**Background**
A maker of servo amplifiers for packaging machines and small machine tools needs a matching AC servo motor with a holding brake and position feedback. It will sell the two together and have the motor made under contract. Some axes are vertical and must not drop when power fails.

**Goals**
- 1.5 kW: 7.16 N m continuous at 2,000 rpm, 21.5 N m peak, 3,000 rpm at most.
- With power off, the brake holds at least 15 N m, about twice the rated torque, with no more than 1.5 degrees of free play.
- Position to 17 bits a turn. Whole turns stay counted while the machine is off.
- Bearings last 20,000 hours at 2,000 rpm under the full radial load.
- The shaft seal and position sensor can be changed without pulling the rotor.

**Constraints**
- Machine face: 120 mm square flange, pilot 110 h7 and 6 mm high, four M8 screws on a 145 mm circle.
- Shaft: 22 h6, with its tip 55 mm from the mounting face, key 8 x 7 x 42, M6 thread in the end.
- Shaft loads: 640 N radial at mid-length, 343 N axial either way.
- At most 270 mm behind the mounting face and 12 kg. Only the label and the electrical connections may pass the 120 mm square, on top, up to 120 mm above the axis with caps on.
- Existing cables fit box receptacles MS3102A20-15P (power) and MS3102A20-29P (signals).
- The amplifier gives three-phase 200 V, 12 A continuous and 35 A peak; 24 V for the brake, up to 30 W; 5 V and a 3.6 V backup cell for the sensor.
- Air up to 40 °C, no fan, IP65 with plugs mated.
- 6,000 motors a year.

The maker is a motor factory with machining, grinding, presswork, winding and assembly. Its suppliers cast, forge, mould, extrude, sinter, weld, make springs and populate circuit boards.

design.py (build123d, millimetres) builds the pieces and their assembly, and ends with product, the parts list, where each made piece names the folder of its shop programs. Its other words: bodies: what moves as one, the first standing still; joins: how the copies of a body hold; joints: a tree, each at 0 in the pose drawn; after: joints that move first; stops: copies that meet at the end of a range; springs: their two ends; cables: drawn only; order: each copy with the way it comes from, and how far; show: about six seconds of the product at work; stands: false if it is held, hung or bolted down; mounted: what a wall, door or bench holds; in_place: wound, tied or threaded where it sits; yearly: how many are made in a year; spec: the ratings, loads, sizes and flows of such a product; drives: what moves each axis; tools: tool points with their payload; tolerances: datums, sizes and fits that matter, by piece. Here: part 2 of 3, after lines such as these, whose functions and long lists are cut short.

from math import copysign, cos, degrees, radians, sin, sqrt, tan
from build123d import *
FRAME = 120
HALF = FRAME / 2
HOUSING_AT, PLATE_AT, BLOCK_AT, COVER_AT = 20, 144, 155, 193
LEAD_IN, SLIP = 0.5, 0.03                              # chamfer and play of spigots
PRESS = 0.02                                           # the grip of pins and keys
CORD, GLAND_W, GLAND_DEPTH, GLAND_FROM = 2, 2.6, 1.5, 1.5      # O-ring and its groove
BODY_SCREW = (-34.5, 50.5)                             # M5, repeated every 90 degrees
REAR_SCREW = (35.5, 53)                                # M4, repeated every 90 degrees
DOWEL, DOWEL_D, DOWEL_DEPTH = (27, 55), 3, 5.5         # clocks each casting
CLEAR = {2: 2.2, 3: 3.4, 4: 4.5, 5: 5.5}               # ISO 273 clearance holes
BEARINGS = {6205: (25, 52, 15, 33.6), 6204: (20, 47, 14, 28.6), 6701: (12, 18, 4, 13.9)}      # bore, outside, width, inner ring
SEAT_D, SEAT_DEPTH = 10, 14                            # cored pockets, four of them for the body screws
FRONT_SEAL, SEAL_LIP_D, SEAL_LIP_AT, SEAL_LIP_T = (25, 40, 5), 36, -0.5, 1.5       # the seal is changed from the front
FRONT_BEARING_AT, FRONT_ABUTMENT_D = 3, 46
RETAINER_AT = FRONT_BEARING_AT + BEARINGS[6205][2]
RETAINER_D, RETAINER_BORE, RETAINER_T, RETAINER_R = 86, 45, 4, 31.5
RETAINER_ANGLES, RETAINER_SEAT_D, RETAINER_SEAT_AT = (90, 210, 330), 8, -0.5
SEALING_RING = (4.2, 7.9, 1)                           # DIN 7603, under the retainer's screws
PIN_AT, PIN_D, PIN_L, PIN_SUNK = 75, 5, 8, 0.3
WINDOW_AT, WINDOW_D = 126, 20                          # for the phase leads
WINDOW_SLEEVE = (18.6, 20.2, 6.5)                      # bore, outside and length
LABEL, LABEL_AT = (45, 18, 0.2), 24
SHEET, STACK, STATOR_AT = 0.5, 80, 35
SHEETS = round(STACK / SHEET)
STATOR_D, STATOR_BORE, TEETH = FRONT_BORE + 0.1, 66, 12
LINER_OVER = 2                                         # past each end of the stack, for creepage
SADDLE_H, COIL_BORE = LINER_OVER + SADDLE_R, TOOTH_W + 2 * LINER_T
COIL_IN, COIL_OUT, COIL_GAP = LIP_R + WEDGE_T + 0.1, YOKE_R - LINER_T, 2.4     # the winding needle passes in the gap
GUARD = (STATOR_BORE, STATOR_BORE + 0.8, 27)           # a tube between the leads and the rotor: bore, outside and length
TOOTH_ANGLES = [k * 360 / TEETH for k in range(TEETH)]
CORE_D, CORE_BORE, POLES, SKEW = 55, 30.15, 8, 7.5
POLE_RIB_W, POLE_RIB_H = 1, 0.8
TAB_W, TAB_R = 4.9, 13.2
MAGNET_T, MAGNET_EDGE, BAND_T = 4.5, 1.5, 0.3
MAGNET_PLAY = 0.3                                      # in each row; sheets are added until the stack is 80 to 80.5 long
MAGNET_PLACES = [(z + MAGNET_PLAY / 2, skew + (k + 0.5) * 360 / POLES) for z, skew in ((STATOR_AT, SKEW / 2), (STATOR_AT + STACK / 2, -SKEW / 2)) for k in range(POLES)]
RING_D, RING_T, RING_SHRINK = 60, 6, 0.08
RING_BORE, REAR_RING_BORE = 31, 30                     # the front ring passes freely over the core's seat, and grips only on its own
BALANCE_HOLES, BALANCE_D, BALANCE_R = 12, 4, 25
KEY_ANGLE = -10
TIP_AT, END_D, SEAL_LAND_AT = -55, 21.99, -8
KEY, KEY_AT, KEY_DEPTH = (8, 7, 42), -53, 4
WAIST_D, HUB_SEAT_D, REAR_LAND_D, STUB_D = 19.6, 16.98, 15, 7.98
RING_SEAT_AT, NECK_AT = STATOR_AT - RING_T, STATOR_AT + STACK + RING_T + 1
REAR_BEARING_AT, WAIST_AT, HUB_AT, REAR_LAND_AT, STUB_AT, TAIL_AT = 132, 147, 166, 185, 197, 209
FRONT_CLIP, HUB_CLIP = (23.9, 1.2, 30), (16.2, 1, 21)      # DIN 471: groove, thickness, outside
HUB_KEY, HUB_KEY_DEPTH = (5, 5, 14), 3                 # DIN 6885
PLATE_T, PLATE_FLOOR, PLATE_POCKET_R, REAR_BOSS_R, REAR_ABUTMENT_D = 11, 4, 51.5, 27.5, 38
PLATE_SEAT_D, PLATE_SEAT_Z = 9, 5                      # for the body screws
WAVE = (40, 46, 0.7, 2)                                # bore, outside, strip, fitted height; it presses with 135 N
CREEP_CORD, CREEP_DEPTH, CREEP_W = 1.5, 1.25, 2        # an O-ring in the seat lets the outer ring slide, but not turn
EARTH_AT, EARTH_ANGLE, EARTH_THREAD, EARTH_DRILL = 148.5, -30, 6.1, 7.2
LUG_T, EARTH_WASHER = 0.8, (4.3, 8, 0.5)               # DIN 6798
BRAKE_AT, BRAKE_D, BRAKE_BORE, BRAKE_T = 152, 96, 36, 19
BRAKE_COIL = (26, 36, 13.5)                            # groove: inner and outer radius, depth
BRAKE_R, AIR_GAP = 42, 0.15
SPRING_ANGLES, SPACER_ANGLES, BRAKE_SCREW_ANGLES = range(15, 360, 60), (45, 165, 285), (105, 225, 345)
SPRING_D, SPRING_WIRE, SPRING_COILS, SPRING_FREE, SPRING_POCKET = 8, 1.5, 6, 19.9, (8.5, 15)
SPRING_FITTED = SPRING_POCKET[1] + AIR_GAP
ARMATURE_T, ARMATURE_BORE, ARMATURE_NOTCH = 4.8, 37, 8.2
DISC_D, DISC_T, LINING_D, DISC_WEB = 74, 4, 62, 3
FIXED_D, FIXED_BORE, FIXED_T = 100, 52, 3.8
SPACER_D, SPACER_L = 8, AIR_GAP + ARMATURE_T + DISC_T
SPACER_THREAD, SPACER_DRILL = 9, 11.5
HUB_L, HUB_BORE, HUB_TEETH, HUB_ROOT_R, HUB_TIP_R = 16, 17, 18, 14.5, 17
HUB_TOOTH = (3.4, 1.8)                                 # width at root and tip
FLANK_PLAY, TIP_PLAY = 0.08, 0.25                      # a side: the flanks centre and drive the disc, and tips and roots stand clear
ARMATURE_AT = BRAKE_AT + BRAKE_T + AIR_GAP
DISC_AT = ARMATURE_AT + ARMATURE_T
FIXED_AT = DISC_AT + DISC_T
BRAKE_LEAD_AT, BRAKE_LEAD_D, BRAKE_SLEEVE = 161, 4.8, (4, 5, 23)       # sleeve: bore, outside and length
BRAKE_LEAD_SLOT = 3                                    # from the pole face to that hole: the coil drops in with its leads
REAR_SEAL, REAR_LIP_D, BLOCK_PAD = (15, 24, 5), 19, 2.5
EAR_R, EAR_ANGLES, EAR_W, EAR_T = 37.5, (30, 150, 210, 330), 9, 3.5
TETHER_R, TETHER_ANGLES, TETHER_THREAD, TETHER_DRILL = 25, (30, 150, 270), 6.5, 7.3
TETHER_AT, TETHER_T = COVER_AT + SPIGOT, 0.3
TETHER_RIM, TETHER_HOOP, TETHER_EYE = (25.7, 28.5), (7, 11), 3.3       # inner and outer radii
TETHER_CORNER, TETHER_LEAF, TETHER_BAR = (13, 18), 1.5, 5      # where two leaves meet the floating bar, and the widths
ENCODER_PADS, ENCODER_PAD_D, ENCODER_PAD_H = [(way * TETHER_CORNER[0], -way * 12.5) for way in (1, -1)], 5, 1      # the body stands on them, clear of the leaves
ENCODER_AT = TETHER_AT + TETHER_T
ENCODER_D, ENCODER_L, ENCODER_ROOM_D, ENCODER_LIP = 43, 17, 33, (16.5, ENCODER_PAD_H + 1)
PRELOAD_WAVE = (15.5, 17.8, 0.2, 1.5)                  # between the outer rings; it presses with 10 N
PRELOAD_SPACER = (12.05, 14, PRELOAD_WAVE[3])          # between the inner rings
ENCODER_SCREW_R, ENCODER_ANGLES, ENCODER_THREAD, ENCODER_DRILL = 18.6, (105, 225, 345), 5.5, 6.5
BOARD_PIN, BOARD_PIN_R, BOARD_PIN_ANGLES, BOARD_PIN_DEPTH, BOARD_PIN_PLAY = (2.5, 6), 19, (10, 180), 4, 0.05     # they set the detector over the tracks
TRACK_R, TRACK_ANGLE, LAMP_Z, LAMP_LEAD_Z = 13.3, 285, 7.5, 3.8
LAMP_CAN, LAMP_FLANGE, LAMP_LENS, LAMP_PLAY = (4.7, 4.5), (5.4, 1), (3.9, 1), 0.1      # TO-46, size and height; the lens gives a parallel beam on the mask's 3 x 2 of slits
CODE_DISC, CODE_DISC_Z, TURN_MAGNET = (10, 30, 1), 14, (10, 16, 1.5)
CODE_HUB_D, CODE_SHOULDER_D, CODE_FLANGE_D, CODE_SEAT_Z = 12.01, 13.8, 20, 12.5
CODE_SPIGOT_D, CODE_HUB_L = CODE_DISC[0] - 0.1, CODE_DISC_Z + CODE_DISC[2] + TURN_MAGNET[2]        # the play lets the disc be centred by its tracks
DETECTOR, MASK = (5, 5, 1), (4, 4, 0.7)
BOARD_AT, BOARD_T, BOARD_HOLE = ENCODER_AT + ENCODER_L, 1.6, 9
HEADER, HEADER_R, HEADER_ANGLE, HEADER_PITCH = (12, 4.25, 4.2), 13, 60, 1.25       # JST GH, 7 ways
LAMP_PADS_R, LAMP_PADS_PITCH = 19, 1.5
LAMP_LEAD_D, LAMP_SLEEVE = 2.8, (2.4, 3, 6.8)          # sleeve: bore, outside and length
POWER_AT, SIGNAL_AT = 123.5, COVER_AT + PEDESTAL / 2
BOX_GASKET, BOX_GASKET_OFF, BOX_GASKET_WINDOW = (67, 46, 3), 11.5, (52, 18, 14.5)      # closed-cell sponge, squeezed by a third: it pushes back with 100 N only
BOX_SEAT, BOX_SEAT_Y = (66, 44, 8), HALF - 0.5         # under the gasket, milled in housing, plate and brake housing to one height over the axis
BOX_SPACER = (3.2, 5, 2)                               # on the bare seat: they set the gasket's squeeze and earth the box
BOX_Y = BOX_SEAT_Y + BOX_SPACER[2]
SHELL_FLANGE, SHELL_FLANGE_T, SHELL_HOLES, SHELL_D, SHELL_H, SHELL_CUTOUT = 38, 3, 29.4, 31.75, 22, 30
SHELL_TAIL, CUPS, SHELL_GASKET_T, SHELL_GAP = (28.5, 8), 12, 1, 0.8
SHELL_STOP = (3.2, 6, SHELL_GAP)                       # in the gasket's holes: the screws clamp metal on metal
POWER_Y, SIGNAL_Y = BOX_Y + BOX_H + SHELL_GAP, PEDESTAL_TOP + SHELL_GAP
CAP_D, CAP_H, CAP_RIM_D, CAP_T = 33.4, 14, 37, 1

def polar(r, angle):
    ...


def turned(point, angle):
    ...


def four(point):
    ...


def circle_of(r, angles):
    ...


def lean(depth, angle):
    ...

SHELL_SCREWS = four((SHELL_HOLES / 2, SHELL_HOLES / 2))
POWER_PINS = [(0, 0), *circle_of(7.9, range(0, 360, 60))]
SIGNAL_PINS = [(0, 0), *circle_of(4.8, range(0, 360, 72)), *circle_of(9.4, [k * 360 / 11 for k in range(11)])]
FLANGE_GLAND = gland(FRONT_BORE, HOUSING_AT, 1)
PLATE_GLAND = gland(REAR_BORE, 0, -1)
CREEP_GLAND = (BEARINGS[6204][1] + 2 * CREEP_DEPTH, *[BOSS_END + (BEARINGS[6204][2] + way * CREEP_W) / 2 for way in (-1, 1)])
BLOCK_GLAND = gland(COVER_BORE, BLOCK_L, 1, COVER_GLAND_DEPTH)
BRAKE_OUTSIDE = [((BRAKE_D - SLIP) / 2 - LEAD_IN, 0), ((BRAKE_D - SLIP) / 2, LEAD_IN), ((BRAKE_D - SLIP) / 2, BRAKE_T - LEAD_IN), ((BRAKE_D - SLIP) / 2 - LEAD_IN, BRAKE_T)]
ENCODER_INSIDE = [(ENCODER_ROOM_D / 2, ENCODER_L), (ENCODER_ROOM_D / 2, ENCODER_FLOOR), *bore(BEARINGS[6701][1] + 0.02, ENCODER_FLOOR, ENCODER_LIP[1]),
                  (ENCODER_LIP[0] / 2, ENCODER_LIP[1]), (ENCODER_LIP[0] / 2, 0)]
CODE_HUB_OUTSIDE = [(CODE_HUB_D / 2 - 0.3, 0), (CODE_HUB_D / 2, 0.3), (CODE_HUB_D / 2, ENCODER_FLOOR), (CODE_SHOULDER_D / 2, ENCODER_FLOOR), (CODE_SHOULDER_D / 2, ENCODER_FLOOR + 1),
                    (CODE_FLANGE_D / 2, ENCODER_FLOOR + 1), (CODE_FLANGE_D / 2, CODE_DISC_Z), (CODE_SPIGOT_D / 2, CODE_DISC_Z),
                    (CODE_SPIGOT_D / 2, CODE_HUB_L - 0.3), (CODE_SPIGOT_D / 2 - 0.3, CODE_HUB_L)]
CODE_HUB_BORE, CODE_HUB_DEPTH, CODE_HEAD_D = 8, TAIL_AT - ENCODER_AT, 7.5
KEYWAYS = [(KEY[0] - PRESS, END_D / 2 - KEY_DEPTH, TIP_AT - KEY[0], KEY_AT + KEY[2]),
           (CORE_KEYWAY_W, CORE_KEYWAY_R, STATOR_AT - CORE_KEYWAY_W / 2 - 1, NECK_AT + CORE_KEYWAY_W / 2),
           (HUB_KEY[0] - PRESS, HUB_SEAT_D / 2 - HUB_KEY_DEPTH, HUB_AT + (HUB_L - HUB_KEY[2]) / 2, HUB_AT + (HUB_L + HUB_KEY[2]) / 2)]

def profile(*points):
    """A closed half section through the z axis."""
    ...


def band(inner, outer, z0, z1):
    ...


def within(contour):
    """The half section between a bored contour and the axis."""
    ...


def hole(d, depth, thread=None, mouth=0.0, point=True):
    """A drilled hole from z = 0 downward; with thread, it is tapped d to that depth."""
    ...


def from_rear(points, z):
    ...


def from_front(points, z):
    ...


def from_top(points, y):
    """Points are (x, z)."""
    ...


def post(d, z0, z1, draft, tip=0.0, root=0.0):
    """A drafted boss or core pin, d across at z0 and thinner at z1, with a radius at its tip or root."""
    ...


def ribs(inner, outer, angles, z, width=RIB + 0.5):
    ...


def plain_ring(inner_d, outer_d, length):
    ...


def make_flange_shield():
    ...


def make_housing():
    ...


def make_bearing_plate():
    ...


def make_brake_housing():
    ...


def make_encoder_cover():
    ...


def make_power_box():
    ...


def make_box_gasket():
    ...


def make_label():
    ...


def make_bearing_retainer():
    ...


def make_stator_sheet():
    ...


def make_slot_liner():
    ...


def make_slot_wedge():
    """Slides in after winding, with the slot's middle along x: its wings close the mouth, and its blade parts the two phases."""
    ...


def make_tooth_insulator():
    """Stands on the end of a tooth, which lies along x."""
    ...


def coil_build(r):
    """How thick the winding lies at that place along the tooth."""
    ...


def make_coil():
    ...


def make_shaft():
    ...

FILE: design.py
def make_rotor_sheet():
    """The ribs lie half the skew off the tab, so a stack that is turned over shifts its magnets by the whole."""
    with BuildPart() as sheet:
        with BuildSketch():
            Circle(CORE_D / 2)
            with PolarLocations(CORE_D / 2, POLES, SKEW / 2):
                Rectangle(2 * POLE_RIB_H, POLE_RIB_W)
            Circle(CORE_BORE / 2, mode=Mode.SUBTRACT)
            with Locations((0, TAB_R + 2)):
                RectangleRounded(TAB_W, 4, 0.4)
        extrude(amount=SHEET)
    return sheet.part


def make_magnet():
    r, half = CORE_D / 2, 180 / POLES
    inner, outer = [turned((sqrt(x ** 2 - (POLE_RIB_W / 2 + 0.05) ** 2), -POLE_RIB_W / 2 - 0.05), half) for x in (r, r + MAGNET_EDGE)]
    with BuildPart() as magnet:
        with BuildSketch():
            with BuildLine():
                ThreePointArc(inner, (r, 0), (inner[0], -inner[1]))
                ThreePointArc(outer, (r + MAGNET_T, 0), (outer[0], -outer[1]))
                Line(inner, outer)
                Line((inner[0], -inner[1]), (outer[0], -outer[1]))
            make_face()
        extrude(amount=STACK / 2 - MAGNET_PLAY)
    return magnet.part


def make_magnet_band():
    return plain_ring(CORE_D + 2 * MAGNET_T, CORE_D + 2 * MAGNET_T + 2 * BAND_T, STACK)


def make_balance_ring(inner_d=RING_BORE):
    with BuildPart() as ring:
        add(plain_ring(inner_d, RING_D, RING_T))
        chamfer(ring.edges().filter_by(GeomType.CIRCLE), LEAD_IN)
        with PolarLocations(BALANCE_R, BALANCE_HOLES):
            Hole(BALANCE_D / 2)
    return ring.part


def make_rear_balance_ring():
    return make_balance_ring(REAR_RING_BORE)


def make_key():
    """Lies along z on its underside, square at the front."""
    width, height, length = KEY
    with BuildPart() as key:
        with BuildSketch(Plane.ZX):
            with Locations((length / 2, 0)):
                SlotOverall(length, width)
            Rectangle(width, width, align=(Align.MIN, Align.CENTER))
        extrude(amount=height)
        chamfer(key.faces().sort_by(Axis.Y)[-1].edges(), 0.3)
    return key.part


def make_hub_key():
    with BuildPart() as key:
        with BuildSketch(Plane.ZX):
            SlotOverall(HUB_KEY[2], HUB_KEY[0])
        extrude(amount=HUB_KEY[1])
    return key.part


# ======== Brake

def make_brake_body():
    inner, outer, depth = BRAKE_COIL
    with BuildPart() as body:
        revolve(profile((BRAKE_BORE / 2, 0), *BRAKE_OUTSIDE, (BRAKE_BORE / 2, BRAKE_T)), Axis.Z)
        revolve(band(inner, outer, BRAKE_T - depth, BRAKE_T), Axis.Z, mode=Mode.SUBTRACT)
        with from_rear(circle_of(BRAKE_R, SPRING_ANGLES), BRAKE_T):
            add(hole(*SPRING_POCKET, point=False), mode=Mode.SUBTRACT)
        with from_rear(circle_of(BRAKE_R, SPACER_ANGLES), BRAKE_T):
            add(hole(4, SPACER_DRILL, SPACER_THREAD), mode=Mode.SUBTRACT)
        with Locations(*circle_of(BRAKE_R, BRAKE_SCREW_ANGLES)):
            Hole(CLEAR[4] / 2)
        with from_top([(0, BRAKE_LEAD_AT - BRAKE_AT)], BRAKE_D / 2):
            add(hole(BRAKE_LEAD_D, BRAKE_D / 2 - outer + 1), mode=Mode.SUBTRACT)
        extrude(ribs(outer - 1, BRAKE_D / 2 + 1, [90], BRAKE_LEAD_AT - BRAKE_AT, BRAKE_LEAD_SLOT), BRAKE_T, mode=Mode.SUBTRACT)
    return body.part


def make_brake_coil():
    return plain_ring(2 * BRAKE_COIL[0] + 0.1, 2 * BRAKE_COIL[1] - 0.1, BRAKE_COIL[2] - 0.5)


def make_armature():
    """Three notches ride on the spacers, three clear the brake's screws."""
    with BuildPart() as armature:
        with BuildSketch():
            Circle(BRAKE_D / 2)
            Circle(ARMATURE_BORE / 2, mode=Mode.SUBTRACT)
            with PolarLocations(BRAKE_R + 5, 6, SPACER_ANGLES[0]):
                SlotCenterToCenter(10, ARMATURE_NOTCH, mode=Mode.SUBTRACT)
        extrude(amount=ARMATURE_T)
    return armature.part


def hub_outline(flank_play=0.0, tip_play=0.0):
    """The hub's teeth; with play, the hole in the disc that slides on them."""
    slope = (HUB_TOOTH[0] - HUB_TOOTH[1]) / 2 / (HUB_TIP_R - HUB_ROOT_R)
    flank = [(r + tip_play, w / 2 - slope * tip_play + flank_play * sqrt(1 + slope ** 2)) for r, w in zip((HUB_ROOT_R, HUB_TIP_R), HUB_TOOTH)]
    tooth = [*[(x, -y) for x, y in flank], *flank[::-1]]
    with BuildSketch() as outline:
        Polygon(*[turned(corner, k * 360 / HUB_TEETH) for k in range(HUB_TEETH) for corner in tooth], align=None)
        fillet(outline.vertices(), 0.5)
    return outline.sketch


def make_brake_hub(stock=0.0):
    with BuildPart() as hub:
        with BuildSketch():
            add(hub_outline())
            Circle((HUB_BORE - stock) / 2, mode=Mode.SUBTRACT)
            with Locations((0, HUB_SEAT_D / 2 - HUB_KEY_DEPTH + HUB_KEY[1] / 2)):
                RectangleRounded(HUB_KEY[0] + 0.03, HUB_KEY[1] + 0.6, 0.25, mode=Mode.SUBTRACT)
        extrude(amount=HUB_L)
    return hub.part


def make_friction_disc(stock=0.0):
    step, rim, edge = (DISC_T - DISC_WEB) / 2, DISC_D / 2, lean(DISC_T / 2 + stock, 3)
    with BuildPart() as disc:
        revolve(profile((0, step), (LINING_D / 2 - step, step), (LINING_D / 2 + stock, -stock), (rim - edge, -stock), (rim, DISC_T / 2), (rim - edge, DISC_T + stock),
                        (LINING_D / 2 + stock, DISC_T + stock), (LINING_D / 2 - step, DISC_T - step), (0, DISC_T - step)), Axis.Z)
        extrude(hub_outline(FLANK_PLAY, TIP_PLAY), DISC_T, mode=Mode.SUBTRACT)
    return disc.part


def make_fixed_plate():
    with BuildPart() as plate:
        add(plain_ring(FIXED_BORE, FIXED_D, FIXED_T))
        with Locations(*circle_of(BRAKE_R, SPACER_ANGLES)):
            Hole(CLEAR[4] / 2)
    return plate.part


def make_spacer():
    with BuildPart() as spacer:
        add(plain_ring(CLEAR[4], SPACER_D, SPACER_L))
        chamfer(spacer.edges().filter_by(GeomType.CIRCLE).group_by(SortBy.RADIUS)[-1], 0.3)
    return spacer.part


def make_brake_spring():
    return plain_ring(SPRING_D - 2 * SPRING_WIRE, SPRING_D, SPRING_FITTED)


# ======== Encoder

def make_encoder_body():
    with BuildPart() as body:
        revolve(profile(*ENCODER_INSIDE[:-1], (ENCODER_LIP[0] / 2, ENCODER_PAD_H), (ENCODER_D / 2, ENCODER_PAD_H), (ENCODER_D / 2, ENCODER_L)), Axis.Z)
        with BuildSketch(), Locations(*ENCODER_PADS):
            Circle(ENCODER_PAD_D / 2)
        extrude(amount=ENCODER_PAD_H)
        for face, points, z in ((from_front, ENCODER_PADS, 0), (from_rear, circle_of(ENCODER_SCREW_R, ENCODER_ANGLES), ENCODER_L)):
            with face(points, z):
                add(hole(2, ENCODER_DRILL, ENCODER_THREAD), mode=Mode.SUBTRACT)
        with from_rear(circle_of(BOARD_PIN_R, BOARD_PIN_ANGLES), ENCODER_L):
            add(hole(BOARD_PIN[0] - PRESS, BOARD_PIN_DEPTH + 1), mode=Mode.SUBTRACT)
        # the lamp's seat, and the way out for its leads
        with from_front([polar(TRACK_R, TRACK_ANGLE)], 0):
            CounterBoreHole((LAMP_CAN[0] + LAMP_PLAY) / 2, (LAMP_FLANGE[0] + LAMP_PLAY) / 2, LAMP_Z)
        with Locations(Rot(0, 0, TRACK_ANGLE) * Pos(ENCODER_D / 2, 0, LAMP_LEAD_Z) * Rot(0, 90, 0)):
            add(hole(LAMP_LEAD_D, ENCODER_D / 2 - TRACK_R - 0.5), mode=Mode.SUBTRACT)
    return body.part


def make_encoder_hub():
    with BuildPart() as hub:
        revolve(within(CODE_HUB_OUTSIDE), Axis.Z)
        with from_front([(0, 0)], 0):
            add(hole(CODE_HUB_BORE, CODE_HUB_DEPTH, mouth=0.3, point=False), mode=Mode.SUBTRACT)
        with from_rear([(0, 0)], CODE_HUB_L):
            CounterBoreHole(CLEAR[4] / 2, CODE_HEAD_D / 2, CODE_HUB_L - CODE_SEAT_Z)
    return hub.part


def make_encoder_spring():
    """A cross coupling in one sheet: two leaves along x hang a floating bar in the rim, and two along y hang the encoder on the bar.
    Each pair bends sideways, so it gives in every radial direction and along the shaft; torque only stretches them."""
    x, y = TETHER_CORNER
    anchor = sqrt((sum(TETHER_RIM) / 2) ** 2 - y ** 2)
    with BuildPart() as spring:
        with BuildSketch() as sheet:
            Circle(TETHER_RIM[1])
            Circle(TETHER_RIM[0], mode=Mode.SUBTRACT)
            Circle(TETHER_HOOP[1])
            SlotCenterPoint((0, 0), TETHER_CORNER, TETHER_BAR)
            for way, pad in zip((1, -1), ENCODER_PADS):
                for end in ((-way * anchor, way * y), pad):
                    SlotCenterPoint((Vector(way * x, way * y) + Vector(end)) / 2, end, TETHER_LEAF)
            with Locations(*ENCODER_PADS):
                Circle(ENCODER_PAD_D / 2)
            with Locations(*circle_of(TETHER_R, TETHER_ANGLES)):
                Circle(TETHER_EYE)
            fillet([v for wire in sheet.face().inner_wires() for v in wire.vertices() if is_corner(wire, v)], 0.6)
            Circle(TETHER_HOOP[0], mode=Mode.SUBTRACT)
            for points, size in ((ENCODER_PADS, 2), (circle_of(TETHER_R, TETHER_ANGLES), 3)):
                with Locations(*points):
                    Circle(CLEAR[size] / 2, mode=Mode.SUBTRACT)
        extrude(amount=TETHER_T)
    return spring.part


def is_corner(wire, vertex):
    first, second = [edge.tangent_at(Vector(vertex)) for edge in wire.edges() if edge.distance_to(vertex) < 0.001]
    return abs(first.dot(second)) < 0.999


def make_encoder_board():
    with BuildPart() as board:
        add(plain_ring(BOARD_HOLE, ENCODER_D, BOARD_T))
        with Locations(*circle_of(ENCODER_SCREW_R, ENCODER_ANGLES)):
            Hole(CLEAR[2] / 2)
        with Locations(*circle_of(BOARD_PIN_R, BOARD_PIN_ANGLES)):
            Hole((BOARD_PIN[0] + BOARD_PIN_PLAY) / 2)
    return board.part


def make_code_disc():
    return plain_ring(*CODE_DISC)


def hanging_plate(size):
    with BuildPart() as plate:
        Box(*size, align=(Align.CENTER, Align.CENTER, Align.MAX))
    return plate.part


def make_lamp():
    (can, top), (lens, rise) = LAMP_CAN, LAMP_LENS
    with BuildPart() as lamp:
        add(post(can, 0, top, 0))
        add(post(LAMP_FLANGE[0], 0, LAMP_FLANGE[1], 0))
        add(post(lens, top - rise, top + rise, 0, tip=1.5 * rise))
        with GridLocations(0, 2.5, 1, 2):
            Box(0.5, 0.5, 3.5, align=(Align.CENTER, Align.CENTER, Align.MAX))
    return lamp.part


def plug_outline(z, play):
    """The plug's section, with the rib that keys it."""
    with BuildSketch(Plane.XY.offset(z)) as outline:
        Rectangle(HEADER[1] - 1.6 + play, HEADER[0] - 1.6 + play)
        with Locations((HEADER[1] / 2 - 0.8, 0)):
            Rectangle(0.8 + play, 3 + play)
    return outline.sketch


def make_header():
    with BuildPart() as header:
        Box(HEADER[1], HEADER[0], HEADER[2], align=(Align.CENTER, Align.CENTER, Align.MIN))
        extrude(plug_outline(1, -2 * PRESS), HEADER[2], mode=Mode.SUBTRACT)
    return header.part


def make_plug():
    with BuildPart() as plug:
        extrude(plug_outline(1, 0), 5.7)
    return plug.part


# ======== Standard parts

def make_receptacle(pins, pin_d):
    with BuildPart() as shell:
        with BuildSketch():
            RectangleRounded(SHELL_FLANGE, SHELL_FLANGE, (SHELL_FLANGE - SHELL_HOLES) / 2)
            with Locations(*SHELL_SCREWS):
                Circle(CLEAR[3] / 2, mode=Mode.SUBTRACT)
        extrude(amount=SHELL_FLANGE_T)
        chamfer(shell.faces().sort_by(Axis.Z)[-1].outer_wire().edges(), 0.4)
        r, tail = SHELL_D / 2, SHELL_TAIL[0] / 2
        revolve(profile((0, -SHELL_TAIL[1]), (tail, -SHELL_TAIL[1]), (tail, SHELL_FLANGE_T), (r, SHELL_FLANGE_T), (r, 4.5), (r - 0.9, 5.2), (r, 6), (r, 6.4), (r - 0.9, 7.1), (r, 7.9),
                        (r, SHELL_H - 0.8), (r - 0.8, SHELL_H), (r - 2.3, SHELL_H), (r - 2.3, 6), (0, 6)), Axis.Z)
        with Locations((-r + 2.3, 0, 6)):
            Box(2.4, 2, SHELL_H - 7, align=(Align.CENTER, Align.CENTER, Align.MIN))       # polarising key
        with Locations(*pins):
            add(post(pin_d, 0, SHELL_H - 4, 0))
            add(post(pin_d + 1, 0, -CUPS, 0))
    return shell.part


def make_shell_gasket():
    with BuildPart() as gasket:
        with BuildSketch():
            RectangleRounded(SHELL_FLANGE, SHELL_FLANGE, (SHELL_FLANGE - SHELL_HOLES) / 2)
            Circle(SHELL_CUTOUT / 2, mode=Mode.SUBTRACT)
            with Locations(*SHELL_SCREWS):
                Circle(SHELL_STOP[1] / 2, mode=Mode.SUBTRACT)
        extrude(amount=SHELL_GASKET_T)
    return gasket.part


def make_dust_cap():
    r, rim, inside = CAP_D / 2, CAP_RIM_D / 2, SHELL_D / 2 - 0.02
    with BuildPart() as cap:
        revolve(profile((0, 0), (inside, 0), (inside, CAP_T - CAP_H), (r - 0.2, CAP_T - CAP_H), (r, -0.2), (rim, -0.2), (rim, CAP_T), (r, CAP_T), (r - 0.6, CAP_T - 0.2),
                        (1, CAP_T - 0.2), (0, CAP_T - 0.5)), Axis.Z)
        fillet(cap.edges().filter_by(GeomType.CIRCLE).group_by(SortBy.RADIUS)[-1], 0.4)
    return cap.part


def make_earth_lug():
    """A ring terminal, its barrel toward -x."""
    with BuildPart() as lug:
        with BuildSketch():
            Circle(4)
            Rectangle(4.3, 3, align=(Align.MAX, Align.CENTER))
            Circle(4.3 / 2, mode=Mode.SUBTRACT)
        extrude(amount=LUG_T)
        with Locations((-4.2, 0, 0.5)):
            Box(0.6, 3, 1.5, align=(Align.MAX, Align.CENTER, Align.MIN))
        with BuildSketch(Plane.YZ.offset(-4.5)), Locations((0, 2.4)):
            Circle(1.8)
        extrude(amount=-4.5)
    return lug.part


def ball_track(number, play):
    _, _, width, ring = BEARINGS[number]
    with BuildPart() as track, Locations((0, 0, width / 2)):
        Torus(ring / 2 + 0.16 * width, 0.24 * width + play)
    return track.part


def make_inner_ring(number):
    inside, _, width, ring = BEARINGS[number]
    with BuildPart() as inner:
        add(plain_ring(inside, ring, width))
        chamfer(inner.edges().filter_by(GeomType.CIRCLE).group_by(SortBy.RADIUS)[0], 0.3)
        add(ball_track(number, 0.01), mode=Mode.SUBTRACT)
    return inner.part


def make_outer_ring(number):
    _, outside, width, ring = BEARINGS[number]
    with BuildPart() as outer:
        add(plain_ring(ring + 0.6, outside, width))
        chamfer(outer.edges().filter_by(GeomType.CIRCLE).group_by(SortBy.RADIUS)[-1], 0.3)
        add(ball_track(number, 0))
    return outer.part


def make_lip_seal(size):
    r, rim, width = size[0] / 2, size[1] / 2, size[2]
    with BuildPart() as seal:
        revolve(profile((r + 0.8, 0), (rim - 0.4, 0), (rim, 0.4), (rim, width), (rim - 1.3, width), (rim - 1.3, 1.3), (r + 2, 1.3), (r + 2, width - 0.5),
                        (r + 0.6, width - 0.5), (r, width - 1.4), (r, width - 1.8), (r + 0.8, 1.3)), Axis.Z)
    return seal.part


def make_o_ring(inner_d, cord=CORD):
    with BuildPart() as ring:
        Torus((inner_d + cord) / 2, cord / 2)
    return ring.part


def make_circlip(size):
    root, thickness, outside = size
    with BuildPart() as clip:
        with BuildSketch():
            Circle(outside / 2)
            Circle(root / 2, mode=Mode.SUBTRACT)
            with Locations((0, -outside / 2)):
                Rectangle(2, outside, mode=Mode.SUBTRACT)
        extrude(amount=thickness)
    return clip.part


def make_wave_washer(size):
    inside, outside, strip, height = size
    waves = [Edge.make_spline([Vector(*polar(d / 2, a), (height - strip) * (1 + cos(radians(3 * a))) / 2) for a in range(0, 360, 10)], periodic=True) for d in (inside, outside)]
    with BuildPart() as washer:
        add(Solid.extrude(Face.make_surface_from_curves(*waves), (0, 0, strip)))
    return washer.part


def make_dowel(d, length):
    with BuildPart() as pin:
        add(post(d, 0, length, 0))
        chamfer(pin.edges().filter_by(GeomType.CIRCLE), d / 10)
    return pin.part


def shank(d, length):
    return profile((0, 0), (d / 2, 0), (d / 2, 0.12 * d - length), (0.38 * d, -length), (0, -length))


def make_socket_screw(d, length):
    head, key = {3: (5.5, 2.5), 4: (7, 3), 5: (8.5, 4)}[d]
    with BuildPart() as screw:
        add(post(head, 0, d, 0))
        chamfer(screw.edges().sort_by(Axis.Z)[-1], d / 10)
        revolve(shank(d, length), Axis.Z)
        with BuildSketch(Plane.XY.offset(d)):
            RegularPolygon(key / 2, 6, major_radius=False)
        extrude(amount=-0.55 * d, mode=Mode.SUBTRACT)
    return screw.part


def make_pan_screw(d, length):
    head, height = {2: (4, 1.6), 3: (5.6, 2.4), 4: (8, 3.1)}[d]
    with BuildPart() as screw:
        add(post(head, 0, height, 0))
        fillet(screw.edges().sort_by(Axis.Z)[-1], 0.55 * height)
        revolve(shank(d, length), Axis.Z)
        with BuildSketch(Plane.XY.offset(height)):
            Rectangle(d, d / 4)
            Rectangle(d / 4, d)
        extrude(amount=-0.6 * height, mode=Mode.SUBTRACT)
    return screw.part


# ======== Places: the shaft lies along x, with the mounting face at x = 0

AXIS = Plane(origin=(0, 0, HALF), x_dir=(0, 1, 0), z_dir=(1, 0, 0)).location
OVER = Rot(180, 0, 0)


def at(station, point=(0, 0), angle=0):
    return AXIS * Rot(0, 0, angle) * Pos(*point, station)


def on_rotor(station, point=(0, 0), angle=0):
    return at(station, point, KEY_ANGLE + angle)


def on_top(station, height, point=(0, 0)):
    return Pos(station + point[0], point[1], HALF + height)


def middle(gland):
    return (gland[1] + gland[2]) / 2


if __name__ == "__main__":
    stator_sheet, rotor_sheet, liner, insulator, coil, magnet = make_stator_sheet(), make_rotor_sheet(), make_slot_liner(), make_tooth_insulator(), make_coil(), make_magnet()
    wedge, spacer, spring, shell_gasket, dust_cap = make_slot_wedge(), make_spacer(), make_brake_spring(), make_shell_gasket(), make_dust_cap()
    small_inner, small_outer, board_pin = make_inner_ring(6701), make_outer_ring(6701), make_dowel(*BOARD_PIN)
    sealing_ring, box_spacer, gasket_stop = plain_ring(*SEALING_RING), plain_ring(*BOX_SPACER), plain_ring(*SHELL_STOP)
    m5x16, m4x45, m4x25, m4x20, m3x8, m3x6 = [make_socket_screw(*size) for size in ((5, 16), (4, 45), (4, 25), (4, 20), (3, 8), (3, 6))]
    pan3x30, pan3x10, pan2x5, pan2x6 = [make_pan_screw(*size) for size in ((3, 30), (3, 10), (2, 5), (2, 6))]
    shells = [(POWER_AT, POWER_Y), (SIGNAL_AT, SIGNAL_Y)]
    preload_at = ENCODER_AT + ENCODER_LIP[1] + BEARINGS[6701][2]
    encoder_bearings = [ENCODER_AT + ENCODER_LIP[1], preload_at + PRELOAD_SPACER[2]]
    assembly = Compound(children=[
        at(HOUSING_AT) * make_housing(),  # Housing-1
        at(0) * make_flange_shield(),  # Flange shield-1
        at(PLATE_AT) * make_bearing_plate(),  # Bearing plate-1
        at(BLOCK_AT) * make_brake_housing(),  # Brake housing-1
        at(COVER_AT) * make_encoder_cover(),  # Encoder cover-1
        on_top(POWER_AT, BOX_Y) * make_power_box(),  # Power box-1
        on_top(POWER_AT, (BOX_SEAT_Y + BOX_Y - BOX_GASKET[2]) / 2) * make_box_gasket(),  # Box gasket-1
        *[on_top(POWER_AT, BOX_SEAT_Y, p) * box_spacer for p in SHELL_SCREWS],  # Box spacer
        on_top(WINDOW_AT, BOX_SEAT_Y - WINDOW_SLEEVE[2]) * plain_ring(*WINDOW_SLEEVE),  # Window sleeve-1
        on_top(LABEL_AT + LABEL[0] / 2, HALF) * make_label(),  # Label-1
        at(middle(FLANGE_GLAND)) * make_o_ring(FLANGE_GLAND[0]),  # Front O-ring-1
        at(PLATE_AT + middle(PLATE_GLAND)) * make_o_ring(PLATE_GLAND[0]),  # Rear O-ring-1
        at(BLOCK_AT + middle(BLOCK_GLAND)) * make_o_ring(BLOCK_GLAND[0]),  # Cover O-ring-1
        at(HOUSING_AT - 5, DOWEL) * make_dowel(DOWEL_D, 10),  # Front dowel-1
        at(PLATE_AT + PLATE_T / 2 - 10, DOWEL) * make_dowel(DOWEL_D, 20),  # Rear dowel-1

        *[at(SEAT_DEPTH, p) * OVER * m5x16 for p in four(BODY_SCREW)],  # Body screw
        *[at(PLATE_AT + PLATE_SEAT_Z, p) * m5x16 for p in four(BODY_SCREW)],  # Body screw
        *[at(COVER_AT, p) * m4x45 for p in four(REAR_SCREW)],  # Rear screw
        *[at(COVER_AT + EAR_T, p) * m3x8 for p in circle_of(EAR_R, EAR_ANGLES)],  # Cover screw

        *[at(STATOR_AT + k * SHEET) * stator_sheet for k in range(SHEETS)],  # Stator sheet
        *[at(STATOR_AT - LINER_OVER, angle=a + 180 / TEETH) * liner for a in TOOTH_ANGLES],  # Slot liner
        *[at(STATOR_AT, angle=a) * OVER * insulator for a in TOOTH_ANGLES],  # Tooth insulator
        *[at(STATOR_AT + STACK, angle=a) * insulator for a in TOOTH_ANGLES],  # Tooth insulator
        *[at(STATOR_AT + STACK / 2, angle=a) * coil for a in TOOTH_ANGLES],  # Coil
        *[at(STATOR_AT - LINER_OVER, angle=a + 180 / TEETH) * wedge for a in TOOTH_ANGLES],  # Slot wedge
        at(STATOR_AT + STACK) * plain_ring(*GUARD),  # Lead guard-1
        on_top(PIN_AT, HALF - PIN_SUNK - PIN_L) * make_dowel(PIN_D, PIN_L),  # Stator pin-1

        on_rotor(0) * make_shaft(),  # Shaft-1
        on_rotor(KEY_AT, (0, KEYWAYS[0][1])) * make_key(),  # Key-1
        on_rotor(RING_SEAT_AT) * make_balance_ring(),  # Balance ring-1
        on_rotor(STATOR_AT + STACK) * make_rear_balance_ring(),  # Rear balance ring-1
        *[on_rotor(STATOR_AT + k * SHEET) * rotor_sheet for k in range(SHEETS // 2)],  # Rotor sheet
        *[on_rotor(STATOR_AT + (k + 1) * SHEET) * Rot(0, 180, 0) * rotor_sheet for k in range(SHEETS // 2, SHEETS)],  # Rotor sheet
        *[on_rotor(z, angle=a) * magnet for z, a in MAGNET_PLACES],  # Magnet
        on_rotor(STATOR_AT) * make_magnet_band(),  # Magnet band-1
        on_rotor(FRONT_BEARING_AT) * make_inner_ring(6205),  # Front bearing inner-1
        at(FRONT_BEARING_AT) * make_outer_ring(6205),  # Front bearing outer-1
        on_rotor(FRONT_BEARING_AT - FRONT_CLIP[1]) * make_circlip(FRONT_CLIP),  # Front circlip-1
        at(RETAINER_AT) * make_bearing_retainer(),  # Bearing retainer-1
        *[at(RETAINER_SEAT_AT, p) * OVER * sealing_ring for p in circle_of(RETAINER_R, RETAINER_ANGLES)],  # Sealing ring
        *[at(RETAINER_SEAT_AT - SEALING_RING[2], p) * OVER * m4x25 for p in circle_of(RETAINER_R, RETAINER_ANGLES)],  # Retainer screw
        at(SEAL_LIP_AT) * OVER * make_lip_seal(FRONT_SEAL),  # Shaft seal-1
        on_rotor(REAR_BEARING_AT) * make_inner_ring(6204),  # Rear bearing inner-1
        at(REAR_BEARING_AT) * make_outer_ring(6204),  # Rear bearing outer-1
        at(PLATE_AT + PLATE_FLOOR - WAVE[3]) * make_wave_washer(WAVE),  # Wave washer-1
        at(PLATE_AT + middle(CREEP_GLAND)) * make_o_ring(BEARINGS[6204][1], CREEP_CORD),  # Creep O-ring-1

        at(BRAKE_AT) * make_brake_body(),  # Brake body-1
        at(BRAKE_AT + BRAKE_T - BRAKE_COIL[2]) * make_brake_coil(),  # Brake coil-1
        on_top(BRAKE_LEAD_AT, HALF + 0.5 - BRAKE_SLEEVE[2]) * plain_ring(*BRAKE_SLEEVE),  # Brake sleeve-1
        *[at(BRAKE_AT + BRAKE_T, p) * m4x25 for p in circle_of(BRAKE_R, BRAKE_SCREW_ANGLES)],  # Brake screw
        *[at(ARMATURE_AT - SPRING_FITTED, p) * spring for p in circle_of(BRAKE_R, SPRING_ANGLES)],  # Brake spring
        at(ARMATURE_AT) * make_armature(),  # Armature-1
        on_rotor(HUB_AT + HUB_L / 2, (0, KEYWAYS[2][1])) * make_hub_key(),  # Hub key-1
        on_rotor(HUB_AT) * make_brake_hub(),  # Brake hub-1
        on_rotor(HUB_AT + HUB_L) * make_circlip(HUB_CLIP),  # Hub circlip-1
        on_rotor(DISC_AT) * make_friction_disc(),  # Friction disc-1
        *[at(BRAKE_AT + BRAKE_T, p) * spacer for p in circle_of(BRAKE_R, SPACER_ANGLES)],  # Spacer
        at(FIXED_AT) * make_fixed_plate(),  # Fixed plate-1
        *[at(FIXED_AT + FIXED_T, p) * m4x20 for p in circle_of(BRAKE_R, SPACER_ANGLES)],  # Spacer screw
        at(COVER_AT) * OVER * make_lip_seal(REAR_SEAL),  # Dust seal-1

        at(ENCODER_AT) * make_encoder_body(),  # Encoder body-1
        on_rotor(ENCODER_AT) * make_encoder_hub(),  # Encoder hub-1
        *[on_rotor(z) * small_inner for z in encoder_bearings],  # Encoder bearing inner
        *[at(z) * small_outer for z in encoder_bearings],  # Encoder bearing outer
        on_rotor(preload_at) * plain_ring(*PRELOAD_SPACER),  # Bearing spacer-1
        at(preload_at) * make_wave_washer(PRELOAD_WAVE),  # Preload washer-1
        on_rotor(ENCODER_AT + CODE_DISC_Z) * make_code_disc(),  # Code disc-1
        on_rotor(ENCODER_AT + CODE_DISC_Z + CODE_DISC[2]) * plain_ring(*TURN_MAGNET),  # Turn magnet-1
        on_rotor(ENCODER_AT + CODE_SEAT_Z) * make_socket_screw(4, 12),  # Centre screw-1
        at(ENCODER_AT + LAMP_Z - LAMP_FLANGE[1], (TRACK_R, 0), TRACK_ANGLE) * make_lamp(),  # Lamp-1
        at(ENCODER_AT + LAMP_LEAD_Z, (ENCODER_D / 2 + 0.3, 0), TRACK_ANGLE) * Rot(0, -90, 0) * plain_ring(*LAMP_SLEEVE),  # Lamp sleeve-1
        *[at(BOARD_AT - BOARD_PIN_DEPTH, p) * board_pin for p in circle_of(BOARD_PIN_R, BOARD_PIN_ANGLES)],  # Board dowel
        at(BOARD_AT) * make_encoder_board(),  # Encoder board-1
        at(BOARD_AT, (TRACK_R, 0), TRACK_ANGLE) * hanging_plate(DETECTOR),  # Detector-1
        at(BOARD_AT - DETECTOR[2], (TRACK_R, 0), TRACK_ANGLE) * hanging_plate(MASK),  # Index mask-1
        at(BOARD_AT + BOARD_T, (HEADER_R, 0), HEADER_ANGLE) * make_header(),  # Header-1
        at(BOARD_AT + BOARD_T, (HEADER_R, 0), HEADER_ANGLE) * make_plug(),  # Plug-1
        *[at(BOARD_AT + BOARD_T, p) * pan2x6 for p in circle_of(ENCODER_SCREW_R, ENCODER_ANGLES)],  # Board screw
        at(TETHER_AT) * make_encoder_spring(),  # Encoder spring-1
        *[at(TETHER_AT, p) * OVER * pan2x5 for p in ENCODER_PADS],  # Spring screw
        *[at(ENCODER_AT, p) * m3x6 for p in circle_of(TETHER_R, TETHER_ANGLES)],  # Encoder screw

        on_top(POWER_AT, POWER_Y) * make_receptacle(POWER_PINS, 2.4),  # Power receptacle-1
        on_top(SIGNAL_AT, SIGNAL_Y) * make_receptacle(SIGNAL_PINS, 1.6),  # Encoder receptacle-1
        *[on_top(z, y - (SHELL_GAP + SHELL_GASKET_T) / 2) * shell_gasket for z, y in shells],  # Receptacle gasket
        *[on_top(z, y - SHELL_GAP, p) * gasket_stop for z, y in shells for p in SHELL_SCREWS],  # Gasket stop
        *[on_top(POWER_AT, POWER_Y + SHELL_FLANGE_T, p) * pan3x30 for p in SHELL_SCREWS],  # Box screw
        *[on_top(SIGNAL_AT, SIGNAL_Y + SHELL_FLANGE_T, p) * pan3x10 for p in SHELL_SCREWS],  # Receptacle screw
        *[on_top(z, y + SHELL_H) * dust_cap for z, y in shells],  # Dust cap
        on_top(EARTH_AT, BOX_SEAT_Y) * Rot(0, 0, EARTH_ANGLE) * make_earth_lug(),  # Earth lug-1
        on_top(EARTH_AT, BOX_SEAT_Y + LUG_T) * plain_ring(*EARTH_WASHER),  # Lock washer-1
        on_top(EARTH_AT, BOX_SEAT_Y + LUG_T + EARTH_WASHER[2]) * make_pan_screw(4, 6),  # Earth screw-1
    ])


def copies(name, count, first=1):
    return [f"{name}-{k}" for k in range(first, first + count)]


def made(folder, material, finish, **more):
    return {"folder": folder, "material": material, "finish": finish, **more}


def bought(name, finish, material, grams, **more):
    return {"bought": name, "finish": finish, "material": material, "grams": grams, **more}


def put(names, way, travel):
    return {"put": [names] if isinstance(names, str) else names, "from": way, "travel": travel}


def spot(station, r, angle):
    y, z = polar(r, angle)
    return [station, y, HALF + z]


def wire(d, colour, *points):
    return {"d": d, "finish": f"{colour} plastic", "through": [["frame", list(place), list(way)] for place, way in points]}


FRONT, REAR, UP, DOWN = [-1, 0, 0], [1, 0, 0], [0, 0, 1], [0, 0, -1]
PAINT = "#2b313c paint"
LINK_AT, LINK_D, LEAD_D, LEAD_R, END_OFF = 132, 2, 2.4, 52.5, 4        # sleeved links and leads behind the coil ends
PHASES = ((180, 44.5), (210, 41), (240, 37.5))         # first coil, and the radius of its links
PHASE_LEADS = ((133, "red", 1), (130.3, "white", 0), (127.6, "black", 5))       # station, colour and cup
EARTH_LOOP, BRAKE_LOOP = (13, 63.3), (26.5, 8.3, 6.5, 65.5, 67.3)      # radius and height; centre, radius, and height in and out


def coil_end(r, angle):
    return spot(STATOR_AT + STACK + SADDLE_H + coil_build(r) - 0.5, r, angle)


def link(r0, a0, r1, a1):
    """From one coil's end to the next one's, in an arc behind the stator."""
    way, bend = (1 if a1 > a0 else -1), 12
    count = max(round((abs(a1 - a0) - 2 * bend) / 25), 0)
    steps = [k / count for k in range(count + 1)] if count else [0.5]
    arc = [(r0 + (r1 - r0) * t, a0 + way * bend + (a1 - a0 - 2 * way * bend) * t) for t in steps]
    return wire(LINK_D, "yellow", (coil_end(r0, a0), REAR), *[(spot(LINK_AT, r, a), [0, *polar(1, a + way * 90)]) for r, a in arc], (coil_end(r1, a1), FRONT))


def cup(station, height, pin):
    return [station + pin[0], pin[1], HALF + height - CUPS]


def phase_lead(angle, station, colour, pin):
    """Lies wide round the guard. Drawn in to it, the lead lets its cup come 30 out of the box to be soldered, and springs back behind the guard."""
    end, first, last = cup(POWER_AT, POWER_Y, POWER_PINS[pin]), angle + END_OFF + 45, 400
    count = round((last - first) / 30)
    arc = [(spot(station, LEAD_R, a), [0, *polar(1, a + 90)]) for a in (first + (last - first) * k / count for k in range(count + 1))]
    return wire(LEAD_D, colour, (coil_end(COIL_OUT - 1, angle + END_OFF), [0.8, *polar(1, angle + END_OFF + 90)]), *arc,
                (spot(station, LEAD_R - 3, 75), [0, -1, 0.25]), ([(station + end[0]) / 2, 1.5 + end[1] / 2, HALF + 56.5], [(end[0] - station) / 12, end[1] / 16 - 0.3, 1]), (end, UP))


def in_box(point, height):
    return [POWER_AT + point[0], point[1], HALF + height]


def earth_lead(pin):
    """Goes round the other leads, so it is the last to come taut."""
    (r, height), (x, y) = EARTH_LOOP, polar(-9, EARTH_ANGLE)
    loop = [(in_box(polar(r, a), height), [*polar(1, a + 90), 0]) for a in range(60, 181, 60)]
    return wire(LEAD_D, "green", (in_box((EARTH_AT - POWER_AT + x, y), BOX_SEAT_Y + 2.4), [*polar(-1, EARTH_ANGLE), 0.15]), *loop,
                (in_box((-4.4, -8.8), height - 0.3), [1, 0.1, 0]), (cup(POWER_AT, POWER_Y, POWER_PINS[pin]), UP))


def brake_lead(side, pin, lane):
    """Has a whole turn of slack in the tail of the box, and then runs forward along its lane."""
    (x, y, r, low, high), end = BRAKE_LOOP, cup(POWER_AT, POWER_Y, POWER_PINS[pin])
    loop = [(in_box((x - r * sin(radians(a)), side * (y - r * cos(radians(a)))), low + (high - low) * a / 360), [-cos(radians(a)), side * sin(radians(a)), 0]) for a in range(0, 361, 90)]
    return wire(1.4, "blue", ([BRAKE_LEAD_AT, side * 0.8, HALF + BRAKE_COIL[1]], UP), ([BRAKE_LEAD_AT, side * 0.8, FRAME], UP),
                ([BRAKE_LEAD_AT - 5.5, side * 1.2, HALF + low], [-1, side * 0.1, 0]), *loop,
                (in_box((15, lane), low + 0.5), [-1, 0, -0.2]), ([end[0] + 6, lane, HALF + low - 0.5], [-1, (end[1] - lane) / 12, 0]), (end, UP))


def signal_lead(k, colour, pin):
    """Folded once behind the board, so that the plug is reached with the cover off."""
    def place(z, r, angle=90):
        y, height = turned((r, (k - 3) * HEADER_PITCH), angle)
        return [top + z, y, HALF + height]
    top, bend, fold = BOARD_AT + BOARD_T + 6.7, 3.6, 14
    return wire(1, colour, (place(0, HEADER_R, HEADER_ANGLE), REAR), (place(bend, HEADER_R - bend, HEADER_ANGLE), [0, *polar(-1, HEADER_ANGLE)]), (place(bend, -fold), DOWN),
                (place(2 * bend, -fold - bend), REAR), (place(3 * bend, -fold), UP), (place(3 * bend, fold), UP), (place(bend, 22), [-1, 0, 0.3]),
                (place(-5, 29), [-0.7, 0, 1]), (cup(SIGNAL_AT, SIGNAL_Y, pin), UP))


def lamp_lead(side, colour):
    def place(z, r):
        y, height = turned((r, side * LAMP_PADS_PITCH / 2), TRACK_ANGLE)
        return [ENCODER_AT + z, y, HALF + height]
    out, inward, rim, top = [0, *polar(1, TRACK_ANGLE)], [0, *polar(-1, TRACK_ANGLE)], ENCODER_D / 2, ENCODER_L + BOARD_T
    return wire(0.7, colour, (place(LAMP_LEAD_Z, TRACK_R + 0.3), out), (place(LAMP_LEAD_Z, rim), out), (place(LAMP_LEAD_Z + 2.8, rim + 2.8), REAR),
                (place(top + 1, rim + 2.8), REAR), (place(top + 3.6, rim + 0.2), inward), (place(top, LAMP_PADS_R), FRONT))


STATOR_SHEETS, ROTOR_SHEETS = copies("Stator sheet", SHEETS), copies("Rotor sheet", SHEETS)
COILS, LINERS, WEDGES = copies("Coil", TEETH), copies("Slot liner", TEETH), copies("Slot wedge", TEETH)
INSULATORS, MAGNETS = copies("Tooth insulator", 2 * TEETH), copies("Magnet", 2 * POLES)

product = {
    "name": "AC servo motor 1.5 kW with holding brake",
    "yearly": 6000,
    "pieces": {
        "Housing": made("housing", "aluminium 6063-T6", PAINT),
        "Flange shield": made("flange_shield", "aluminium A380", PAINT),
        "Bearing plate": made("bearing_plate", "aluminium A380", PAINT),
        "Brake housing": made("brake_housing", "aluminium A380", PAINT),
        "Encoder cover": made("encoder_cover", "aluminium A380", PAINT),
        "Power box": made("power_box", "aluminium A380", PAINT),
        "Box gasket": made("box_gasket", "foam", "black rubber"),           # closed-cell NBR sponge
        "Label": made("label", "PET", "white plastic"),
        "Stator sheet": made("stator_sheet", "electrical steel M400-50A", "steel"),     # insulated, with bonding varnish
        "Rotor sheet": made("rotor_sheet", "electrical steel M400-50A", "steel"),       # insulated, with bonding varnish
        "Slot liner": made("slot_liner", "PET", "white plastic"),
        "Slot wedge": made("slot_wedge", "PET", "white plastic"),
        "Tooth insulator": made("tooth_insulator", "PBT-GF30 V0", "#e6dcc0 plastic"),
        "Shaft": made("shaft", "steel C45", "steel"),
        "Balance ring": made("balance_ring", "aluminium 6061-T6", "aluminium"),
        "Rear balance ring": made("rear_balance_ring", "aluminium 6061-T6", "aluminium"),
        "Bearing retainer": made("bearing_retainer", "mild steel S235", "zinc steel"),
        "Brake body": made("brake_body", "mild steel S235", "zinc steel"),
        "Armature": made("armature", "mild steel S235", "blackened steel"),
        "Fixed plate": made("fixed_plate", "mild steel S235", "blackened steel"),
        "Friction disc": made("friction_disc", "bakelite", "#5a4632 plastic"),      # phenolic brake lining, ordered to friction class F: 0.35 at least, cold and hot
        "Brake hub": made("brake_hub", "sintered steel", "steel"),
        "Spacer": made("spacer", "free-cutting steel 11SMnPb30", "steel"),
        "Brake spring": made("brake_spring", "spring steel", "steel"),
        "Encoder body": made("encoder_body", "aluminium 6061-T6", "aluminium"),
        "Encoder hub": made("encoder_hub", "brass C360", "brass"),
        "Encoder spring": made("encoder_spring", "stainless spring steel 301", "stainless steel"),
        "Encoder board": made("encoder_board", "FR4", "green plastic"),     # populated with chips of the 125 C grade
        # Only the wire and the tape are bought: the motor's maker winds the coils and the band
        "Coil": bought("enamelled copper wire 2 x 0.85 mm class F, 23 turns wound on the tooth", "copper", "copper", 51),
        "Magnet band": bought("glass banding tape with epoxy resin, 0.3 mm", "#c9bd7a plastic", "glass fibre", 9),
        "Brake coil": bought("brake coil 24 V 22 W, self-bonding copper wire, potted", "copper", "copper", 135),
        "Magnet": bought("NdFeB magnet N38UH, crowned segment 22 x 4.5 x 39.7", "chrome", "NdFeB", 23),
        "Key": bought("parallel key DIN 6885 AB 8 x 7 x 42", "steel", "steel", 18),
        "Hub key": bought("parallel key DIN 6885 A 5 x 5 x 14", "steel", "steel", 2.5),
        "Front bearing inner": {"bought": "BEARING 6205"},
        "Front bearing outer": {"bought": "BEARING 6205"},
        "Rear bearing inner": {"bought": "BEARING 6204"},
        "Rear bearing outer": {"bought": "BEARING 6204"},
        "Encoder bearing inner": bought("ball bearing 6701 ZZ C3, 12 x 18 x 4, class P5", "steel", "steel", 1.2),
        "Encoder bearing outer": bought("ball bearing 6701 ZZ C3, 12 x 18 x 4, class P5", "steel", "steel", 1.9),
        "Bearing spacer": bought("ground spacer ring 12 x 14 x 1.5", "steel", "steel", 0.5),
        "Preload washer": bought("wave spring washer 15.5 x 17.8 x 0.2, free height 2.2", "blackened steel", "spring steel", 0.1, flexible=True),
        "Front circlip": bought("circlip DIN 471 25 x 1.2", "blackened steel", "spring steel", 2, flexible=True),
        "Hub circlip": bought("circlip DIN 471 17 x 1", "blackened steel", "spring steel", 1, flexible=True),
        "Wave washer": bought("wave spring washer 40 x 46 x 0.7, free height 3.3", "blackened steel", "spring steel", 2.3, flexible=True),
        "Shaft seal": bought("radial shaft seal DIN 3760 25 x 40 x 5 NBR", "black rubber", "rubber NBR", 6),
        "Dust seal": bought("radial shaft seal DIN 3760 15 x 24 x 5 NBR", "black rubber", "rubber NBR", 2),
        "Front O-ring": {"bought": "ORING 107x2"},
        "Rear O-ring": {"bought": "ORING 106x2"},
        "Cover O-ring": {"bought": "ORING 55x2"},
        "Creep O-ring": {"bought": "ORING 47x1.5"},
        "Turn magnet": bought("NdFeB ring magnet N35SH 16 x 10 x 1.5, magnetised across its diameter", "chrome", "NdFeB", 1.4),
        "Code disc": bought("chrome on glass code disc 30 x 10 x 1", "clear", "glass", 2),
        "Index mask": bought("chrome on glass index mask 4 x 4 x 0.7", "clear", "glass", 0.1),
        "Detector": bought("optical encoder photodiode array, optoQFN 5 x 5, 3.3 V, 125 C grade", "black plastic", "plastic", 0.1),
        "Lamp": bought("point-source infrared LED 850 nm for encoders, TO-46 with collimating lens, 125 C grade", "chrome", "steel", 0.3),
        "Header": bought("JST GH header BM07B-GHS-TBT", "white plastic", "PA6", 0.3),
        "Plug": bought("JST GH plug GHR-07V-S", "white plastic", "PA6", 0.2),
        "Power receptacle": bought("box receptacle MS3102A20-15P, 7 pins, 500 V 23 A", "#23272e paint", "aluminium", 48),
        "Encoder receptacle": bought("box receptacle MS3102A20-29P, 17 pins", "#23272e paint", "aluminium", 46),
        "Receptacle gasket": bought("flange gasket for shell size 20, NBR", "black rubber", "rubber NBR", 1),
        "Gasket stop": bought("shim washer 3.2 x 6 x 0.8, stainless", "stainless steel", "stainless steel 304", 0.13),
        "Lead guard": bought("insulating tube 66 x 0.4, spiral-wound polyester film, class F", "white plastic", "PET", 3),
        "Window sleeve": bought("insulating sleeve 18.6 x 0.8, silicone, as grommet for the leads", "white rubber", "silicone", 0.4),
        "Dust cap": bought("dust cap EC-20 for 1 1/4-18 connectors", "#e0283c plastic", "LDPE", 2),
        "Brake sleeve": bought("insulating sleeve 4 x 0.5, silicone, as grommet for the leads", "white rubber", "silicone", 0.2),
        "Lamp sleeve": bought("insulating sleeve 2.4 x 0.3, silicone, as grommet for the leads", "white rubber", "silicone", 0.02),
        "Earth lug": bought("ring terminal M4 for 2.5 mm2", "zinc steel", "copper", 0.7),
        "Lock washer": bought("serrated lock washer DIN 6798 A 4.3", "zinc steel", "spring steel", 0.15),
        "Sealing ring": bought("copper sealing ring DIN 7603 A 4 x 8 x 1", "copper", "copper", 0.3),
        "Box spacer": bought("spacer 3.2 x 5 x 2, nickel-plated brass", "chrome", "brass", 0.2),
        "Stator pin": {"bought": "ISO2338 5x8", "finish": PAINT},
        "Front dowel": {"bought": "ISO2338 3x10"},
        "Rear dowel": {"bought": "ISO2338 3x20"},
        "Board dowel": {"bought": "ISO2338 2.5x6"},
        "Body screw": {"bought": "ISO4762 M5x16", "finish": "blackened steel"},
        "Rear screw": {"bought": "ISO4762 M4x45", "finish": "blackened steel"},
        "Retainer screw": {"bought": "ISO4762 M4x25", "finish": "blackened steel"},
        "Brake screw": {"bought": "ISO4762 M4x25", "finish": "blackened steel"},
        "Spacer screw": {"bought": "ISO4762 M4x20", "finish": "blackened steel"},
        "Centre screw": {"bought": "ISO4762 M4x12"},
        "Cover screw": {"bought": "ISO4762 M3x8", "finish": "blackened steel"},
        "Encoder screw": {"bought": "ISO4762 M3x6"},
        "Box screw": {"bought": "ISO7045 M3x30", "finish": "blackened steel"},
        "Receptacle screw": {"bought": "ISO7045 M3x10", "finish": "blackened steel"},
        "Earth screw": {"bought": "ISO7045 M4x6"},
        "Board screw": {"bought": "ISO7045 M2x6"},
        "Spring screw": {"bought": "ISO7045 M2x5"},
    },
    "bodies": {
        "frame": ["Housing-1"],
        # The friction disc slides half the air gap on the hub's teeth when it is let go
        "rotor": ["Shaft-1", "Key-1", *ROTOR_SHEETS, *MAGNETS, "Magnet band-1", "Balance ring-1", "Rear balance ring-1", "Front bearing inner-1", "Rear bearing inner-1",
                  "Front circlip-1", "Hub key-1", "Brake hub-1", "Hub circlip-1", "Friction disc-1",
                  "Encoder hub-1", *copies("Encoder bearing inner", 2), "Bearing spacer-1", "Code disc-1", "Turn magnet-1", "Centre screw-1"],
        "armature": ["Armature-1"],
    },
    "joins": [
        *[[a, b, "glue"] for stack in (STATOR_SHEETS, ROTOR_SHEETS) for a, b in zip(stack, stack[1:])],        # bonding varnish
        *[[STATOR_SHEETS[end], "Housing-1", "press"] for end in (0, -1)], [STATOR_SHEETS[SHEETS // 4], "Housing-1", "glue"],
        *[[ROTOR_SHEETS[end], "Shaft-1", "glue"] for end in (0, -1)],
        # The wound stator is impregnated as a whole, under vacuum, and the resin holds liners, insulators, coils, wedges, links and guard
        *[[liner, STATOR_SHEETS[0], "glue"] for liner in LINERS], *[[wedge, liner, "glue"] for wedge, liner in zip(WEDGES, LINERS)],
        ["Lead guard-1", STATOR_SHEETS[-1], "glue"],
        *[[cap, STATOR_SHEETS[-(k // TEETH)], "glue"] for k, cap in enumerate(INSULATORS)],
        *[[COILS[k % TEETH], cap, "glue"] for k, cap in enumerate(INSULATORS)],
        # Each magnet is bonded to half the stack; the tape is wound wet and cured, and follows their crowns
        *[[magnet, ROTOR_SHEETS[-(k // POLES)], "glue"] for k, magnet in enumerate(MAGNETS)],
        *[["Magnet band-1", magnet, "tie"] for magnet in MAGNETS],
        *[[ring, "Shaft-1", "press"] for ring in ("Balance ring-1", "Rear balance ring-1")],       # shrunk on at 180 C
        *[[piece, "Shaft-1", "press"] for piece in ("Front bearing inner-1", "Rear bearing inner-1", "Key-1", "Hub key-1")],
        *[[clip, "Shaft-1", "snap"] for clip in ("Front circlip-1", "Hub circlip-1")],
        *[[ring, "Encoder hub-1", "press"] for ring in copies("Encoder bearing inner", 2)],
        *[[ring, "Encoder body-1", "glue"] for ring in (*copies("Encoder bearing outer", 2), "Lamp-1")],
        *[[pin, "Encoder body-1", "press"] for pin in copies("Board dowel", 2)],
        ["Code disc-1", "Encoder hub-1", "glue"], ["Turn magnet-1", "Code disc-1", "glue"],
        ["Detector-1", "Encoder board-1", "solder"], ["Header-1", "Encoder board-1", "solder"], ["Index mask-1", "Detector-1", "glue"],
        ["Plug-1", "Header-1", "press"],        # held by its contacts and a latch
        # Screwed metal to metal; releasable flange sealant closes these two faces, which run under the power box
        ["Bearing plate-1", "Housing-1", "glue"], ["Brake housing-1", "Bearing plate-1", "glue"],
        ["Stator pin-1", "Housing-1", "press"], ["Front dowel-1", "Flange shield-1", "press"], ["Rear dowel-1", "Bearing plate-1", "press"],
        ["Brake sleeve-1", "Brake body-1", "press"], ["Window sleeve-1", "Housing-1", "press"], ["Lamp sleeve-1", "Encoder body-1", "press"],
        ["Brake coil-1", "Brake body-1", "glue"], ["Label-1", "Housing-1", "glue"],
        # Seals and caps are drawn as fitted; free, they are about 0.3 tight
        ["Shaft seal-1", "Flange shield-1", "press"], ["Dust seal-1", "Brake housing-1", "press"],
        ["Dust cap-1", "Power receptacle-1", "press"], ["Dust cap-2", "Encoder receptacle-1", "press"],
    ],
    "joints": [
        {"name": "shaft", "type": "hinge", "on": "frame", "moves": "rotor", "at": [FRONT_BEARING_AT, 0, HALF], "axis": FRONT, "after": {"brake": AIR_GAP}},
        {"name": "brake", "type": "slide", "on": "frame", "moves": "armature", "at": [ARMATURE_AT, 0, HALF], "axis": FRONT, "range": [0, AIR_GAP]},
    ],
    "stops": [{"joint": "brake", "at": 0, "between": ["Armature-1", "Friction disc-1"]}, {"joint": "brake", "at": AIR_GAP, "between": ["Armature-1", "Brake body-1"]}],
    "springs": [{"copy": name, "from": ["frame", spot(ARMATURE_AT - SPRING_FITTED, BRAKE_R, a)], "to": ["armature", spot(ARMATURE_AT, BRAKE_R, a)]}
                for name, a in zip(copies("Brake spring", 6), SPRING_ANGLES)],
    "drives": [
        {"joint": "shaft", "by": ["Coil-1", "Magnet-1"], "rated": 7.16, "peak": 21.5, "speed": 3000 * 6, "brake": True},
    ],
    "tools": [{"on": "Shaft-1", "at": [TIP_AT / 2, 0, HALF], "payload_kg": 65}],        # the allowed radial load of 640 N
